We need a potato ricer: a two-handled hand press that pushes boiled potatoes through small holes so they come out as light threads. It's for home cooks who mash for a family and are fed up with bendy ones that die after a winter. Plan on 40,000 a year. It will sell at about €40, so it can't cost us more than €11 packed.

One filling is two medium potatoes, so at least 0.3 litre, and the threads should be 2 to 3.5 mm thick. A normal squeeze is 100 N and should put at least 0.7 bar on the potato. A strong cook gives 150 N, and it has to survive 10,000 squeezes like that. Even then I want no more than 2 mm of potato left behind, and at least 8 mm between the handles at the end so nobody gets pinched. It should rest on a pot while you work (rims up to 7 mm thick) and hang from an 8 mm kitchen hook. For the drawer: 380 mm long, 110 wide, 160 high at most, and under 850 g. It sees food at 100 °C and goes in the dishwasher for years. Skins have to come out without tools, and everything must meet the EU food-contact rules.

We're an ordinary kitchenware works. Between our own halls and the regular suppliers nearby you can get machining, die casting, moulding, presswork, wire forming, welding, laser cutting, plating and finishing, plus toolmakers and the usual stockholders. Use what suits.

## Design

## What the squeeze has to do

The potato needs 0.7 bar from a 100 N hand. On a cup of about 81 mm bore (5,200 mm²) that is 364 N, so pushing straight down is out. I need a ratio near 4, and everything must bear the 150 N squeeze.

## Cup size and lever together

| Option | Result at the brief's limits | Verdict |
|---|---|---|
| 65 mm bore | 0.3 litre needs 90 mm of depth, 19 mm more than the chosen cup; height 143 + 19 = 162 mm | Too high |
| 100 mm bore | 0.7 bar is 550 N, a 5.5 ratio; the rod ring round it is about 115 mm wide | Too wide, and too long |
| 81.4 mm bore | 0.36 litre, ratio 4.1 | Chosen |

The pivot sits in front, the load over the cup and the hand behind. Pivot to plunger pin is 52.5 mm and pivot to mid-grip 213 mm, a ratio of 4.06 at its lowest. The full 150 N comes when one hand can close round both handles, near the end of the stroke. Measured level, the arms are then 212.6 and 51.6 mm, so the plunger carries about 617 N, and the pivot 617 − 150 = 467 N.

## Handles that bend but do not set

Die-cast aluminium suffers in dishwasher lye. Pressed channels need their own tools and have edges to hem. Bent rod needs no dedicated press tool, and one stock size makes both handles, which serves the €11.

The lever bends most at its cross pin: 150 N × 161 mm = 24 N m over two legs. A 6 mm rod has a section modulus of 21.2 mm³, so it sees 570 MPa. At 5 mm it would be 985 MPa. I take hard drawn 301 spring steel with a yield of 1,000 MPa. A 7 mm rod would be 1.85 times as stiff but adds about 120 g. That takes the ricer from about 735 g, the sum of its pieces as drawn, to about 860 g, over the limit. So 6 mm it is, and the handles will flex.

The frame is one rod: a ring round the cup, two legs and a hanging loop. The legs step down 15 mm behind the ring and then rise by only 2°. With the disc on the floor, that sets the grips 22 mm apart in front and 49 mm behind.

They need it, because the rods flex. By my estimate, at 150 N the lever bends 5 mm at its grip's front end and 19 mm at the rear, and the frame 3 and 14 mm. That leaves 22 − 8 = 14 mm in front and 49 − 33 = 16 mm behind. Play in the bush and eye and the give of the cup may take another 2 and 4 mm, so about 12 mm stays in both places. A 7.5 mm step and a 10° rise would give only 10 and 18 mm unloaded: the rear ends would meet at about 85 N, and at 150 N they would hold the disc 2.6 to 3 mm off the floor. One hand still closes round both handles, which measure about 75 mm over the grips' middle unloaded and 55 mm at 150 N.

## A cup that lifts out

A cup welded to the frame would trap potato between wall and rod. A loose one hangs by its flared rim, with 0.5 mm round it, and is lifted out by hand.

The wall is 0.8 mm. A flat floor that thin, clamped at its edge, would see 0.75 × 0.119 MPa × (40.7/0.8)² = 230 MPa before any holes, above the yield of soft 304. So the floor is a shallow 6.5° cone. It has 187 holes of 2.8 mm at 4.8 mm pitch, 22% of the bore.

## A plunger that follows an arc

The pin moves on an arc and the disc in a straight bore, so the stem swings on its pin and the cup's wall guides the disc. The disc is 80.4 mm across, 0.5 mm clear all round. Its straight skirt is 6.5 mm high, with a diagonal of 80.7 mm, so it tilts without jamming. Level, the gap is 127 mm², 11% of the holes' area; early in the stroke the disc leans and it widens. If a trial shows potato rising past, the skirt must grow taller.

The pin's welds sit on the hardest-worked part of the lever. Its axis is therefore 0.5 mm below the legs' centres. The seam's upper edge is then 2 mm above centre and sees 570 × 2/3 = 380 MPa, not 475.

## Pivot and pot rest in one piece

A steel bracket would need a hinge tube, a hook and joints to the frame. One moulding over the frame's ends does all three jobs, which is the other large saving. The ends turn down 26 mm inside it, so they cannot slide straight back out. A steel bush lines the barrel.

## Grips on closed loops

The loops are 44 mm wide, so no grip slides on. Two shells close on the legs' inner sides, from above and below, and are welded. The legs are 24 mm apart on both handles, so one pair of shells serves both. Notches in the legs, behind the hand where they hardly bend, stop the grips from sliding.

## Pieces, materials and processes

| Piece | Material | Process and what it asks |
|---|---|---|
| Frame, Lever | 301 spring steel, 6 mm | CNC bent, notched, polished; inside radius at least one diameter |
| Link | PA6 with 30% glass | Moulded over frame and bush; pockets thin the thick parts |
| Bush | 304 tube, 8 × 0.8 mm | Sawn, tumbled |
| Cup | 304 sheet, 0.8 mm | Two draws, trimmed, pierced, polished outside, brushed inside; holes clear of the foot radius |
| Cross pin | 304 rod, 5 mm | Sawn, coped, tumbled |
| Stem | 304 strip, 2.5 mm, quarter hard | Stamped and curled; tight bends across the grain |
| Disc | 304 sheet, 2 mm | Drawn, restruck to size, trimmed |
| Grip top, Grip base | PA6 | Two-plate moulds; seam on the legs' middle, so no slides |

Whether the draw tools and moulds pay for themselves at 40,000 a year is still to be costed. Rod, tube, strip and sheet are bought as stock; there are no bought components.

## Order of assembly

1. Mould the link over the polished frame's ends and the bush.
2. Hang the cup in the ring. It can also wait until the end, since it goes in whenever the lever is swung over.
3. Weld the stem across the disc, polish, and slide the pin through the eye.
4. Hold the plunger in a jig, spread the lever's legs about 13 mm a side, and let them spring into the bush and onto the pin's copes.
5. Laser weld the pin under argon, with little heat, so only about 0.5 mm of the legs' surface softens.
6. Close the grip shells on the legs and weld them ultrasonically.

## Check against the brief

| Target | Verdict |
|---|---|
| 0.3 litre | Met: 0.36 litre to the brim |
| Threads 2 to 3.5 mm | Met by the 2.8 mm holes; thread to be tested |
| 0.7 bar at 100 N | Met: 406 N / 5,204 mm² = 0.78 bar at the lowest ratio, with the hand pushing square to the lever, before friction |
| 10,000 squeezes at 150 N | To be tested, the pin's welds above all: their 380 MPa exceeds the yield of softened 301, about 250 MPa. Their fatigue must be worked out first, and the hot link's strength under 467 N; if the seam falls short, the pin must sit lower |
| At most 2 mm of potato left | To be tested. Unloaded the disc stops 0.1 mm from the floor, and at 150 N the grips stay about 12 mm apart, so they do not hold it up |
| 8 mm between handles | Met by estimate, to be measured: 22 mm in front and 49 mm behind unloaded, about 12 mm in both places at 150 N with the disc on the floor |
| Pot rim to 7 mm, 8 mm hook | Both fit: a 7 mm rim seats about 4 mm above the hook's tip; loops are 32 mm inside. Squeezing on the pot stays open, for the fingers' sake |
| 380 × 110 × 160 mm | Met: 348 × 96 × 143 mm |
| 850 g | Met: nominally 677 g; the pieces as drawn add up to about 735 g, to be weighed |
| Skins out without tools | Met: the cup lifts out with the lever swung over |
| 100 °C, dishwasher, food contact | To be tested, the polyamide above all |
| €11 | Not costed; parts, labour and packing must be priced before release. Shared rod, shared grips and the one-piece link serve it |

The flex comes from the 6 mm rods, my trade for mass. The spacing keeps the handles apart, but 33 mm of give at the rear is still bendy, which the brief complains of. The buyer has yet to be asked; 7 mm rods would bring it to about 18 mm, if over 10 g is saved elsewhere. Before release a trial at 150 N must show that at least 8 mm stays between them, in front and behind, and that 2 mm of potato or less is left. The hand belongs round both handles, with no finger between them. On a pot the lower grip clears the rim by only about 20 mm, so the cook must tip the handle up to keep the fingers off hot metal. That can't stay so: the link's tail must reach lower, and has about 20 mm to go before it passes the cup's floor. The plunger also swings freely: once tipped onto the grip it must be turned back by hand, or it misses the cup when the lever is shut fast. It needs a stop that lets it fall back by itself, which isn't in the model yet.

design.py (build123d, millimetres) builds the pieces and their assembly, and ends with product, the parts list, where each made piece names the folder of its shop programs. Its other words: bodies: what moves as one, the first standing still; joins: how the copies of a body hold; joints: a tree, each at 0 in the pose drawn; after: joints that move first; holds_by: the pair that keeps a setting, or hand, or load; stops: copies that meet at the end of a range; followers: pushed along until they touch; order: each copy with the way it comes from, and how far; show: about six seconds of the product at work; stands: false if it is held, hung or bolted down; comes_out: pulls right out; pushed: stays until it is moved on; yearly: how many are made in a year; spec: the ratings, loads, sizes and flows of such a product.

FILE: design.py
"""Lever potato ricer: a drawn cup in a bent rod frame, and a plunger on a bent rod lever."""

from math import asin, atan, atan2, cos, degrees, hypot, radians, sin, tan

from build123d import *


DRAFT = 1

# Cup
CUP_D, CUP_H, CUP_T = 83, 72, 0.8
CUP_FOOT_R, FLARE_R, RIM_D = 4.5, 3.5, 91.5
FLAT_R, FLOOR_SLOPE, FLOOR_R = 15, 6.5, 12  # floor and disc are shallow cones, which bear the pressure
HOLE_D, HOLE_PITCH, FIELD_D = 2.8, 4.8, 68  # the pierced floor

# Rod of frame and lever, radii on its centre line
ROD_D, ROD_CHAMFER, TIGHT_R, EASY_R = 6, 0.5, 9, 15
LEG_Y = 12
LOOP_R, LOOP_LEAD = 19, 9  # a lead runs from a leg's corner to the start of the arc

# Frame, from the middle of its ring; loop and grip are placed along the handle
RING_R, RING_LEAD, RING_Z = CUP_D / 2 + FLARE_R, 7, CUP_H - CUP_T - ROD_D / 2
NOSE_Y, STEP_X, STEP_DROP = 6, 60, 15
FRAME_RISE, FRAME_LOOP_AT, FRAME_GRIP_AT = 2, 194.5, 28.5  # low enough to keep the grips apart when the rods flex
KNEE_X, ANCHOR = -63, 60  # the ends turn down inside the link

# Lever, from its pivot
PIVOT = Vector(-55, 0, 101)
FORK_Y, FORK_X, WAIST_X, PIN_X, DIP_X = 24.5, 16, 44, 52.5, 93
LEVER_FALL, LEVER_RISE, LEVER_LOOP_AT, LEVER_GRIP_AT = 10, 13.5, 217, 54
STUB_Y = 4  # where the ends stop inside the bush

# Link, from the pivot
LINK_LEAN, LINK_L, TAIL_L, LINK_T, LINK_EDGE_R = 9.5, 65, 16, 4, 0.6
LINK_W, TAIL_W, BARREL_D, BARREL_BLEND_R = 33, 40, 14, 3
PAD_FRONT, PAD_TO, PAD_RAMP, PAD_BLEND_R = 6.7, 58, 5.5, 2
PAD_FROM = 28
PAD_BACK = 5.3
PAD_T, PAD_X = PAD_FRONT + PAD_BACK, (PAD_BACK - PAD_FRONT) / 2
RIB_Y, RIB_T, WEB_T, POCKET_Y, POCKET_R = 7, 3.2, 2.4, 13.5, 1.2
COLLAR_D, COLLAR_X, COLLAR_H, COLLAR_FLARE = 8, 3, 6, 12
HOOK_W = 20
HOOK = [(0, 15.5), (15.5, 12.5), (20.5, 5), (17.5, 3), (12.5, 9.5), (0, 5)]  # side view, from the tail's tip
HOOK_RADII = (9, 0.6, 0.6, 3)
HOOK_POCKET, HOOK_T = (10, 16), 3  # cores out the hook's root from below
SLOT_W, SLOT_WALL = 2.6, 3.3  # cores out the pad from behind
BACK_DROP = 0.5  # the pockets of the back reach lower
BUSH_D, BUSH_T = 8, 0.8

# Plunger
PIN_D, PIN_PLAY = 5, 0.3
PIN_L, PIN_DROP = 21, 0.5  # its coped ends cradle the legs, and keep the seams off their stretched top
STEM_W, STEM_T, STEM_R = 14, 2.5, 2.5
EYE_R, EYE_WRAP, NECK_ANGLE = (PIN_D + PIN_PLAY) / 2, 300, 40
FOOT_FROM, FOOT_W, FOOT_H, FOOT_GAP = 38, 52, 8, 0.1  # the stem widens to a foot that stands across the disc
DISC_D, DISC_H, DISC_T, DISC_R, DISC_Z = 80.4, 13, 2, 4, CUP_T + 0.1  # its skirt keeps the gap narrow when it tilts

# Grips, from their front end on the seam of their two shells, which is the legs' middle
GRIP_L, GRIP_W, GRIP_LEAN, GRIP_R = 141, 22, 17, 2.5
GRIP_TOP, GRIP_CROWN, GRIP_BASE, GRIP_BULGE = 10, 0.6, 7.5, 11
BULGE_L, BULGE_RAMP, BULGE_R, END_SLANT, END_DRAFT = 12, 11, 12, 5.5, 0.8
BAND_W, BAND_H, BAND_R, LEDGE = 23, 3.6, 0.3, 0.5  # a band round the seam, whose lips reach over the legs
KEY_X, KEY_L, KEY_DEPTH, KEY_R = 120, 5, 1, 0.5  # a notch inside each leg keys the grip, where the leg hardly bends
KEY_W = 2 * (LEG_Y + KEY_DEPTH) - ROD_D
GROOVE_PLAY, KEY_PLAY = 0.1, 0.3
GRIP_WALL, ROOM_W, ROOM_LEAN, ROOM_R, GRIP_RIB, GRIP_RIBS = 2.5, 13, 3, 1, 1.3, 6
# Shear joint of the ultrasonic weld, unbroken round the room, as moulded: the tongue enters the lead and melts its way past the step
TONGUE_W, TONGUE_H, LEAD_H, LEAD_PLAY, SHEAR, FLASH_TRAP = 1.2, 2.4, 0.8, 0.1, 0.3, 0.5


def at(place, *point):
    return (place * Pos(*point)).position


# Places
RING_PLACE = Pos(0, 0, RING_Z)
LEVER_PLACE = Pos(PIVOT) * Rot(0, LEVER_FALL, 0)
LEAN = Rot(0, LINK_LEAN, 0)
FRAME_HANDLE = Pos(STEP_X, 0, -STEP_DROP) * Rot(0, -FRAME_RISE, 0)
LEVER_HANDLE = Pos(DIP_X, 0, 0) * Rot(0, -LEVER_FALL - LEVER_RISE, 0)
FRAME_GRIP, LEVER_GRIP = FRAME_HANDLE * Pos(FRAME_GRIP_AT, 0, 0), LEVER_HANDLE * Pos(LEVER_GRIP_AT, 0, 0)
GRIP_PLACES = [RING_PLACE * FRAME_GRIP, LEVER_PLACE * LEVER_GRIP]
PIN_PLACE = LEVER_PLACE * Pos(PIN_X, 0, -PIN_DROP)
PIN_AT = PIN_PLACE.position
STEM_WAY = Vector(0, 0, DISC_Z + DISC_T + FOOT_GAP) - PIN_AT
STEM_L, STEM_LEAN = STEM_WAY.length, degrees(atan2(STEM_WAY.X, -STEM_WAY.Z))
TAIL_TIP = at(LEAN, 0, 0, -LINK_L) - Vector(0, 0, TAIL_L)

# The lever swings right over, until the stem's eye lies on the link's pad
OPENING = 270 + LEVER_FALL - LINK_LEAN - degrees(asin((PAD_FRONT + EYE_R + STEM_T - PIN_DROP) / PIN_X))


def floor_rise(r):
    return max(r - FLAT_R, 0) * tan(radians(FLOOR_SLOPE))


def shell_section(diameter, t, foot_r, height, rim_d=0, flare_r=0):
    """Half the section of a drawn shell with a coned floor. A flared rim lies with its underside at the height."""
    r = diameter / 2
    corners = [(0, 0), (FLAT_R, 0), (r, floor_rise(r)), (r, height)]
    radii = [FLOOR_R, foot_r]
    if rim_d:
        corners, radii = [*corners, (rim_d / 2, height)], [*radii, flare_r]
    with BuildSketch(Plane.XZ) as section:
        with BuildLine():
            FilletPolyline(*corners, radius=radii)
            offset(amount=t, side=Side.LEFT)
        make_face()
    return section.sketch


def cup_section(rim_d=RIM_D):
    return shell_section(CUP_D, CUP_T, CUP_FOOT_R, CUP_H - CUP_T, rim_d, FLARE_R)


def hole_points():
    rows = range(-int(FIELD_D / HOLE_PITCH), int(FIELD_D / HOLE_PITCH) + 1)
    grid = [(HOLE_PITCH * (i + j / 2), HOLE_PITCH * j * sin(radians(60))) for j in rows for i in rows]
    return [point for point in grid if hypot(*point) <= FIELD_D / 2]


def make_cup():
    with BuildPart() as cup:
        revolve(cup_section(), Axis.Z)
        with BuildSketch(), Locations(hole_points()):
            Circle(HOLE_D / 2)
        extrude(amount=CUP_FOOT_R, mode=Mode.SUBTRACT)
    return cup.part


def run_in(radius, y, lead, side):
    """A leg at y meets a ring on its +x or -x side, along a tangent: the leg's corner, and the start of the arc."""
    reach = hypot(radius, lead)
    corner = asin(y / reach)
    start = corner + atan(lead / radius)
    return Vector(side * reach * cos(corner), y), Vector(side * radius * cos(start), radius * sin(start))


def loop_points(handle, distance):
    """Corner, start of the arc and far end of a hanging loop."""
    return [at(handle * Pos(distance, 0, 0), point) for point in (*run_in(LOOP_R, LEG_Y, LOOP_LEAD, -1), Vector(LOOP_R, 0))]


def frame_path():
    tip = at(Pos(PIVOT) * LEAN, PAD_X, NOSE_Y, -ANCHOR) - RING_PLACE.position
    nose, ring_start = run_in(RING_R, NOSE_Y, RING_LEAD, -1)
    neck, ring_end = run_in(RING_R, LEG_Y, RING_LEAD, 1)
    corner, loop_start, loop_end = loop_points(FRAME_HANDLE, FRAME_LOOP_AT)
    with BuildLine() as path:
        FilletPolyline(tip, (KNEE_X, NOSE_Y), nose, ring_start, radius=TIGHT_R)
        ThreePointArc(ring_start, (0, RING_R), ring_end)
        FilletPolyline(ring_end, neck, at(FRAME_HANDLE, 0, LEG_Y, 0), corner, loop_start, radius=[TIGHT_R, EASY_R, EASY_R])
        TangentArc(loop_start, loop_end, tangent=loop_start - corner)
        mirror(about=Plane.XZ)
    return path.wire()


def lever_path():
    corner, loop_start, loop_end = loop_points(LEVER_HANDLE, LEVER_LOOP_AT)
    arm = [(0, STUB_Y), (0, FORK_Y), (FORK_X, FORK_Y), (WAIST_X, LEG_Y), (DIP_X, LEG_Y)]
    with BuildLine() as path:
        FilletPolyline(*arm, corner, loop_start, radius=[TIGHT_R] + 4 * [EASY_R])
        TangentArc(loop_start, loop_end, tangent=loop_start - corner)
        mirror(about=Plane.XZ)
    return path.wire()


def key_section(play=0):
    """It reaches across the gap between the legs, into the notch of each."""
    with BuildSketch(Pos(KEY_X, 0)) as key:
        RectangleRounded(KEY_L - play, KEY_W - play, KEY_R)
    return key.sketch


def bent_rod(path, grip_place):
    with BuildPart() as rod:
        with BuildSketch(Plane(path @ 0, z_dir=path % 0)):
            Circle(ROD_D / 2)
        sweep(path=path)
        chamfer(rod.faces().filter_by(GeomType.PLANE).edges(), ROD_CHAMFER)
        extrude(grip_place * key_section(), amount=ROD_D, both=True, mode=Mode.SUBTRACT)
    return rod.part


def make_frame():
    return bent_rod(frame_path(), FRAME_GRIP)


def make_lever():
    return bent_rod(lever_path(), LEVER_GRIP)


def make_bush():
    with BuildPart() as bush:
        with BuildSketch(Plane.XZ):
            Circle(BUSH_D / 2)
            Circle(BUSH_D / 2 - BUSH_T, mode=Mode.SUBTRACT)
        extrude(amount=LINK_W / 2, both=True)
    return bush.part


def link_plate():
    """It leans down from the barrel, widens, and ends in an upright tail."""
    t = LINK_T / 2
    front = [at(LEAN, -t, 0, 0), at(LEAN, -t, 0, -LINK_L), TAIL_TIP + Vector(-t, 0, 0)]
    back = [TAIL_TIP + Vector(t - TAIL_L * tan(radians(DRAFT)), 0, 0), at(LEAN, t, 0, -LINK_L), at(LEAN, t, 0, 0)]
    edge = [(TAIL_W / 2, TAIL_TIP.Z), (LINK_W / 2 - LINK_EDGE_R - 0.1, 0)]
    with BuildPart() as plate:
        with BuildSketch(Plane.XZ):
            Polygon(*[(point.X, point.Z) for point in front + back], align=None)
        extrude(amount=TAIL_W, both=True)
        with BuildSketch(Plane.YZ) as outline:
            Polygon(*edge, *[(-y, z) for y, z in edge[::-1]], align=None)
            fillet(outline.vertices().group_by(Axis.Y)[0], 2 * LINK_EDGE_R)
        extrude(amount=LINK_L, both=True, mode=Mode.INTERSECT)
        rims = plate.edges().filter_by(lambda e: e.length > LINK_T + 1 and (e.center().Z < TAIL_TIP.Z + 1 or abs(e.center().Y) > 1))
        fillet(rims, LINK_EDGE_R)
    return plate.part


def link_pocket(y0, y1):
    """A pocket of the back, beside a rib; its lower end slopes more than the link leans."""
    with BuildPart() as pocket:
        for x, wider, longer in ((WEB_T / 2, 0, 0), (PAD_FRONT + 1, 0.5, 1.3)):
            with BuildSketch(Plane.YZ.offset(x)), Locations(((y0 + y1) / 2, 0)):
                RectangleRounded(y1 - y0 + wider, 2 * (PAD_FROM + longer), POCKET_R)
        loft()
        fillet(pocket.faces().sort_by(Axis.X)[0].edges(), LINK_EDGE_R)
    return pocket.part


def link_pockets():
    """Three a face, which leave two ribs between the barrel and the pad."""
    inner, outer = RIB_Y - RIB_T / 2, RIB_Y + RIB_T / 2
    row = [link_pocket(*span) for span in ((-POCKET_Y, -outer), (-inner, inner), (outer, POCKET_Y))]
    return [LEAN * face * pocket for face in (Rot(0, 0, 180), Pos(0, 0, -BACK_DROP)) for pocket in row]


def link_pad():
    """The raised middle over the frame's ends, upright."""
    t, end = LINK_T / 2, -PAD_TO - PAD_RAMP
    with BuildPart() as pad:
        with BuildSketch() as section:
            with Locations((PAD_X, 0)):
                SlotCenterToCenter(2 * NOSE_Y, PAD_T, rotation=90)
            Rectangle(LINK_T, LINK_W - 2)
            fillet(section.vertices().filter_by(lambda v: NOSE_Y + 1 < abs(v.Y) < NOSE_Y + PAD_FRONT), PAD_BLEND_R)
        extrude(amount=end)
        with BuildSketch(Plane.XZ):
            Polygon((-PAD_FRONT, 0), (-PAD_FRONT, -PAD_TO), (-t, end), (t, end + 1), (PAD_BACK, -PAD_TO - 1), (PAD_BACK, 0), align=None)
        extrude(amount=LINK_W, both=True, mode=Mode.INTERSECT)
    return pad.part


def link_hook():
    """The pot rest, from the tail's tip."""
    with BuildPart() as hook:
        with BuildSketch(Plane.XZ) as side:
            Polygon(*HOOK[::-1], align=None)
            for corner, radius in zip(HOOK[1:], HOOK_RADII):
                fillet(side.vertices().sort_by_distance(corner)[0], radius)
        extrude(amount=HOOK_W, both=True)
        with BuildSketch(Plane.YZ):
            Rectangle(HOOK_W, 3 * TAIL_L)
        extrude(amount=max(HOOK)[0], taper=DRAFT, mode=Mode.INTERSECT)
        with BuildPart(mode=Mode.SUBTRACT):
            with BuildSketch(Pos((LINK_T + HOOK_POCKET[0]) / 2 - 0.1, 0)):
                RectangleRounded(*HOOK_POCKET, 1)
            extrude(amount=TAIL_L, taper=DRAFT)
            (_, root), (reach, knuckle) = HOOK[:2]
            split(bisect_by=Plane((0, 0, root - HOOK_T), z_dir=(root - knuckle, 0, reach)), keep=Keep.BOTTOM)
    return hook.part


def link_slot():
    """The room between the frame's ends, open to the back."""
    floor, top, bottom = SLOT_WALL - PAD_FRONT, -PAD_FROM - SLOT_WALL, 1 - LINK_L
    with BuildPart() as slot:
        with BuildSketch(Plane.XZ):
            Polygon((floor, top), (floor, 1 - PAD_TO), (LINK_T / 2, bottom), (PAD_T, bottom), (PAD_T, top + 5), align=None, rotation=-LINK_LEAN)
        extrude(amount=SLOT_W, both=True)
        with BuildSketch(Plane.YZ.offset(-PAD_T)):
            Rectangle(SLOT_W, 3 * LINK_L)
        extrude(amount=2 * PAD_T, taper=-DRAFT, mode=Mode.INTERSECT)
    return slot.part


def link_body():
    """The link's outer form, with the room of its inserts still filled."""
    with BuildPart() as link:
        add([link_plate(), LEAN * link_pad(), Pos(TAIL_TIP) * link_hook()])
        with BuildSketch(Plane.XZ.rotated(LEAN.orientation)) as blend:
            Circle(BARREL_D / 2 - 0.2)
            Rectangle(LINK_T, BARREL_D, align=(Align.CENTER, Align.MAX))
            fillet(blend.vertices().group_by(Axis.Y)[1], BARREL_BLEND_R)
        extrude(amount=LINK_W / 2 - 2 * LINK_EDGE_R, both=True)
        add(link_pockets(), mode=Mode.SUBTRACT)
        with BuildPart() as barrel:
            Cylinder(BARREL_D / 2, LINK_W, rotation=(90, 0, 0))
            fillet(barrel.edges().filter_by(GeomType.CIRCLE), LINK_EDGE_R)
        with BuildSketch(Plane.YZ.offset(COLLAR_X)), Locations([(y, RING_Z - PIVOT.Z) for y in (-NOSE_Y, NOSE_Y)]):
            Circle(COLLAR_D / 2)
        extrude(amount=-COLLAR_H, taper=-COLLAR_FLARE)
        add(link_slot(), mode=Mode.SUBTRACT)
    return link.part


def make_link():
    with BuildPart() as link:
        add(link_body())
        Cylinder(BUSH_D / 2, LINK_W, rotation=(90, 0, 0), mode=Mode.SUBTRACT)
        add(Pos(-PIVOT) * RING_PLACE * make_frame(), mode=Mode.SUBTRACT)
    return link.part


def make_cross_pin():
    with BuildPart() as pin:
        Cylinder(PIN_D / 2, PIN_L, rotation=(90, 0, 0))
        with Locations([(0, side * LEG_Y, PIN_DROP) for side in (-1, 1)]):
            Cylinder(ROD_D / 2, 2 * PIN_D, rotation=(0, 90, 0), mode=Mode.SUBTRACT)
    return pin.part


def stem_path():
    """The strip's middle line about the pin: the shank from where the foot begins, the neck and the eye."""
    r = EYE_R + STEM_T / 2
    with BuildLine() as path:
        eye = CenterArc((0, 0), r, -NECK_ANGLE, EYE_WRAP)
        FilletPolyline((0, -FOOT_FROM), (0, -r / sin(radians(NECK_ANGLE))), eye @ 0, radius=STEM_R + STEM_T / 2)
    return Plane.XZ * path.wire()


def foot_corners():
    """One side of the stem's foot, downward; its sole follows the disc's cone."""
    return [(STEM_W / 2, -FOOT_FROM), (FOOT_W / 2, FOOT_H - STEM_L), (FOOT_W / 2, floor_rise(FOOT_W / 2) - STEM_L), (FLAT_R, -STEM_L)]


def make_stem():
    path, side = stem_path(), foot_corners()
    with BuildPart() as stem:
        with BuildSketch(Plane(path @ 0, x_dir=(0, 1, 0), z_dir=path % 0)):
            Rectangle(STEM_W, STEM_T)
        sweep(path=path)
        with BuildSketch(Plane.YZ):
            Polygon(*[(-y, z) for y, z in side], *side[::-1], align=None)
        extrude(amount=STEM_T / 2, both=True)
    return stem.part


def make_disc():
    with BuildPart() as disc:
        revolve(shell_section(DISC_D, DISC_T, DISC_R, DISC_H), Axis.Z)
    return disc.part


def grip_side(rise, inset=0):
    """Side view of a grip's shell, from the corners between its two ends."""
    corners = [(LEDGE, -GRIP_BASE), (LEDGE, BAND_H), *rise, (GRIP_L - LEDGE, BAND_H), (GRIP_L - LEDGE, -GRIP_BASE)]
    with BuildSketch(Plane.XZ) as side:
        Polygon(*corners[::-1], align=None)
        for corner in rise[1:-1]:
            fillet(side.vertices().sort_by_distance(corner)[0], BULGE_R)
        offset(amount=-inset, kind=Kind.INTERSECTION)
    return side.sketch


def grip_bar(side, width, lean, foot, height, radius):
    """The side view, cut by a leaning and crowned end view, and rounded."""
    shoulder = Vector(width / 2 - (height - foot) * tan(radians(lean)), height - GRIP_CROWN)
    with BuildPart() as bar:
        extrude(side, amount=width, both=True)
        with BuildSketch(Plane.YZ):
            with BuildLine():
                flanks = Polyline((-shoulder.X, shoulder.Y), (-width / 2, foot), (width / 2, foot), shoulder)
                ThreePointArc(flanks @ 1, (0, height), flanks @ 0)
            make_face()
        extrude(amount=GRIP_L, mode=Mode.INTERSECT)
        ramps = bar.edges().filter_by(Axis.Y).filter_by_position(Axis.X, 1.5 * END_SLANT, GRIP_L - 1.5 * END_SLANT)
        fillet((bar.edges() - ramps).filter_by(lambda e: e.center().Z > foot + 0.1), radius)
    return bar.part


def grip_mouth(wider=0):
    """Plan of the room at the seam."""
    with BuildSketch(Pos(GRIP_L / 2, 0)) as mouth:
        RectangleRounded(GRIP_L - 2 * (LEDGE + GRIP_WALL - wider), ROOM_W + 2 * wider, ROOM_R + wider)
    return mouth.sketch


def grip_room(rise, height, rim_z):
    """The hollow of a shell from its rim, crossed by ribs."""
    with BuildPart() as room:
        add(grip_bar(grip_side(rise, GRIP_WALL), ROOM_W, ROOM_LEAN, rim_z, height - GRIP_WALL, ROOM_R))
        with BuildSketch(Pos(GRIP_L / 2, 0, rim_z)), GridLocations(GRIP_L / (GRIP_RIBS + 1), 0, GRIP_RIBS, 1):
            Rectangle(GRIP_RIB, GRIP_W)
        extrude(amount=height - rim_z, taper=-DRAFT / 2, mode=Mode.SUBTRACT)
    return room.part


def grip_grooves(beyond=0):
    """The room of the two legs, less the keys."""
    with BuildPart() as grooves:
        with Locations([(GRIP_L / 2, side * (LEG_Y + GROOVE_PLAY / 2)) for side in (-1, 1)]):
            Cylinder((ROD_D + GROOVE_PLAY) / 2, GRIP_L + 2 * beyond, rotation=(0, 90, 0))
        extrude(key_section(KEY_PLAY), amount=ROD_D, both=True, mode=Mode.SUBTRACT)
    return grooves.part


def grip_blank(rise, height):
    """A solid half of a grip, outside up."""
    with BuildPart() as blank:
        with BuildSketch(Pos(GRIP_L / 2, 0)):
            RectangleRounded(GRIP_L, BAND_W, GRIP_R)
        extrude(amount=BAND_H, taper=DRAFT)
        fillet(blank.edges().group_by(Axis.Z)[-1], BAND_R)
        add(grip_bar(grip_side(rise), GRIP_W, GRIP_LEAN, BAND_H, height, GRIP_R))
        add(grip_grooves(), mode=Mode.SUBTRACT)
    return blank.part


def make_grip_top():
    rise, depth = [(END_SLANT, GRIP_BULGE), (GRIP_L - END_DRAFT, GRIP_BULGE)], TONGUE_H + FLASH_TRAP
    with BuildPart() as top:
        add(grip_blank(rise, GRIP_TOP))
        with BuildPart(mode=Mode.SUBTRACT) as rebate:
            extrude(grip_mouth(TONGUE_W + LEAD_PLAY), amount=LEAD_H)
            extrude(rebate.faces().sort_by(Axis.Z)[-1], amount=LEAD_PLAY + SHEAR, taper=45)
            extrude(grip_mouth(TONGUE_W - SHEAR), amount=depth)
        add(grip_room(rise, GRIP_TOP, depth), mode=Mode.SUBTRACT)
    return top.part


def make_grip_base():
    front = [(END_DRAFT, GRIP_BULGE), (BULGE_L, GRIP_BULGE), (BULGE_L + BULGE_RAMP, GRIP_BASE)]
    rise = front + [(GRIP_L - END_SLANT - x, z) for x, z in front[::-1]]
    height = GRIP_BULGE + 2 * GRIP_CROWN
    with BuildPart() as base:
        add(grip_blank(rise, height))
        extrude(grip_mouth(TONGUE_W), amount=-TONGUE_H)
        add(grip_room(rise, height, -TONGUE_H), mode=Mode.SUBTRACT)
    return base.part


if __name__ == "__main__":
    grip_top, grip_base = make_grip_top(), make_grip_base()
    assembly = Compound(children=[
        RING_PLACE * make_frame(),  # Frame-1
        Pos(PIVOT) * make_link(),  # Link-1
        Pos(PIVOT) * make_bush(),  # Bush-1
        Pos(0, 0, 0) * make_cup(),  # Cup-1
        LEVER_PLACE * make_lever(),  # Lever-1
        PIN_PLACE * make_cross_pin(),  # Cross pin-1
        Pos(PIN_AT) * Rot(0, -STEM_LEAN, 0) * make_stem(),  # Stem-1
        Pos(0, 0, DISC_Z) * make_disc(),  # Disc-1
        *[place * grip_top for place in GRIP_PLACES],  # Grip top
        *[place * Rot(180, 0, 0) * grip_base for place in GRIP_PLACES],  # Grip base
    ])

STEEL = {"material": "stainless steel 304", "finish": "stainless steel"}
POLISHED = {**STEEL, "finish": "polished stainless steel"}

HARD_ROD = {**POLISHED, "material": "stainless spring steel 301"}
PLASTIC = {"material": "PA6", "finish": "black plastic"}
FILLED = {**PLASTIC, "material": "PA6-GF30"}
UP, SIDE = [0, 0, 1], [0, -1, 0]
FRAME_UP, LEVER_UP = [Plane(place).z_dir for place in GRIP_PLACES]
CUP_LIFT, CUP_FREE_AT = CUP_H + 10, 220
PLUNGER_SWING, PLUNGER_FREE_AT = [-93.6, 61.1], 170

product = {
    "name": "Potato ricer",
    "yearly": 40000,

    "pieces": {
        "Frame": {"folder": "frame", **HARD_ROD},
        "Link": {"folder": "link", **FILLED},
        "Bush": {"folder": "bush", **STEEL},  # its tube is hard drawn, to a yield of 750 MPa
        "Cup": {"folder": "cup", **POLISHED, "inside": "brushed stainless steel"},
        "Lever": {"folder": "lever", **HARD_ROD},  # bent to size, and finished before it is fitted
        "Cross pin": {"folder": "cross_pin", **STEEL},
        "Stem": {"folder": "stem", **POLISHED},  # its strip is quarter hard, with a yield of 500 MPa
        "Disc": {"folder": "disc", **POLISHED},
        "Grip top": {"folder": "grip_top", **PLASTIC},
        "Grip base": {"folder": "grip_base", **PLASTIC},
    },
    "bodies": {
        "frame": ["Frame-1", "Link-1", "Bush-1", "Grip top-1", "Grip base-1"],
        "lever": ["Lever-1", "Cross pin-1", "Grip top-2", "Grip base-2"],
        "plunger": ["Stem-1", "Disc-1"],
        "cup": ["Cup-1"],
    },
    "joins": [
        ["Link-1", "Frame-1", "overmould"],
        ["Link-1", "Bush-1", "overmould"],
        # By pulsed laser under argon, 1 deep all round each cope: the seam needs no dressing or bath, and softens only 0.5 of the leg's skin
        ["Cross pin-1", "Lever-1", "weld"],
        ["Stem-1", "Disc-1", "weld"],  # a fillet all round the foot's sole, polished with the plunger
        *[[f"Grip top-{n}", f"Grip base-{n}", "weld"] for n in (1, 2)],  # ultrasonic, which seals the room and shuts the grip on the legs
    ],
    "joints": [
        {"name": "lever", "type": "hinge", "on": "frame", "moves": "lever", "at": PIVOT, "axis": SIDE, "range": [0, OPENING], "holds_by": "hand"},
        {"name": "plunger", "type": "hinge", "on": "lever", "moves": "plunger", "at": PIN_AT, "axis": SIDE, "range": PLUNGER_SWING,
         "holds_by": "hand", "after": {"lever": PLUNGER_FREE_AT}},
        {"name": "cup", "type": "slide", "on": "frame", "moves": "cup", "at": [0, 0, RING_Z], "axis": UP, "range": [0, CUP_LIFT],
         "comes_out": True, "holds_by": "hand", "after": {"lever": CUP_FREE_AT}},  # it hangs in the ring by its weight, free to turn
    ],
    # The cup's wall steers the disc. Out of the cup the plunger hangs by its weight, on the barrel, and is tipped over to free the cup
    "followers": [{"joint": "plunger", "between": ["Disc-1", "Cup-1"], "pushed": True}],
    "stops": [
        {"joint": "lever", "at": 0, "between": ["Cup-1", "Disc-1"]},  # squeezed on, the rods flex, and at 150 N the grips stay about 12 apart
        {"joint": "lever", "at": OPENING, "between": ["Stem-1", "Link-1"]},
        {"joint": "plunger", "at": PLUNGER_SWING[0], "between": ["Stem-1", "Link-1"]},
        {"joint": "plunger", "at": PLUNGER_SWING[1], "between": ["Disc-1", "Grip base-2"]},
        {"joint": "cup", "at": 0, "between": ["Cup-1", "Frame-1"]},
    ],
    "order": [
        {"put": ["Frame-1"]},
        {"put": ["Bush-1"], "from": UP, "travel": 30},
        {"put": ["Link-1"], "from": [-1, 0, 0], "travel": 30},  # it is moulded in place, over frame and bush
        {"put": ["Cup-1"], "from": UP, "travel": CUP_LIFT},
        {"group": "plunger", "steps": [
            {"put": ["Disc-1"]},
            {"put": ["Stem-1"], "from": UP, "travel": 20},
            {"put": ["Cross pin-1"], "from": SIDE, "travel": 20}]},
        {"put": ["@plunger"], "from": UP, "travel": 100},  # a jig holds it until its pin is welded into the lever
        {"put": ["Lever-1"], "from": UP, "travel": 30},  # its legs are spread by hand, and spring back into the bush and onto the pin
        {"put": ["Grip base-1"], "from": -FRAME_UP, "travel": 20},
        {"put": ["Grip top-1"], "path": [FRAME_UP * 6, Vector(SIDE) * 40]},  # it comes from above, with the lever open
        {"put": ["Grip base-2"], "path": [LEVER_UP * -6, Vector(SIDE) * 40]},  # it comes from below, with the lever open
        {"put": ["Grip top-2"], "from": LEVER_UP, "travel": 20},
    ],
    "show": [
        {"move": {"lever": CUP_FREE_AT}, "seconds": 1.5},
        {"move": {"cup": CUP_LIFT}, "seconds": 0.7},
        {"move": {"cup": 0}, "seconds": 0.7},
        {"move": {"lever": 75}, "seconds": 1.1},
        {"move": {"lever": 0}, "seconds": 2},
    ],
    "stands": False,  # it is held in the hand, or hooked on a pot
    "spec": {"size": [348, 96, 143], "grams": 677, "loads": [{"joint": "lever", "newtons": 150}]},
}
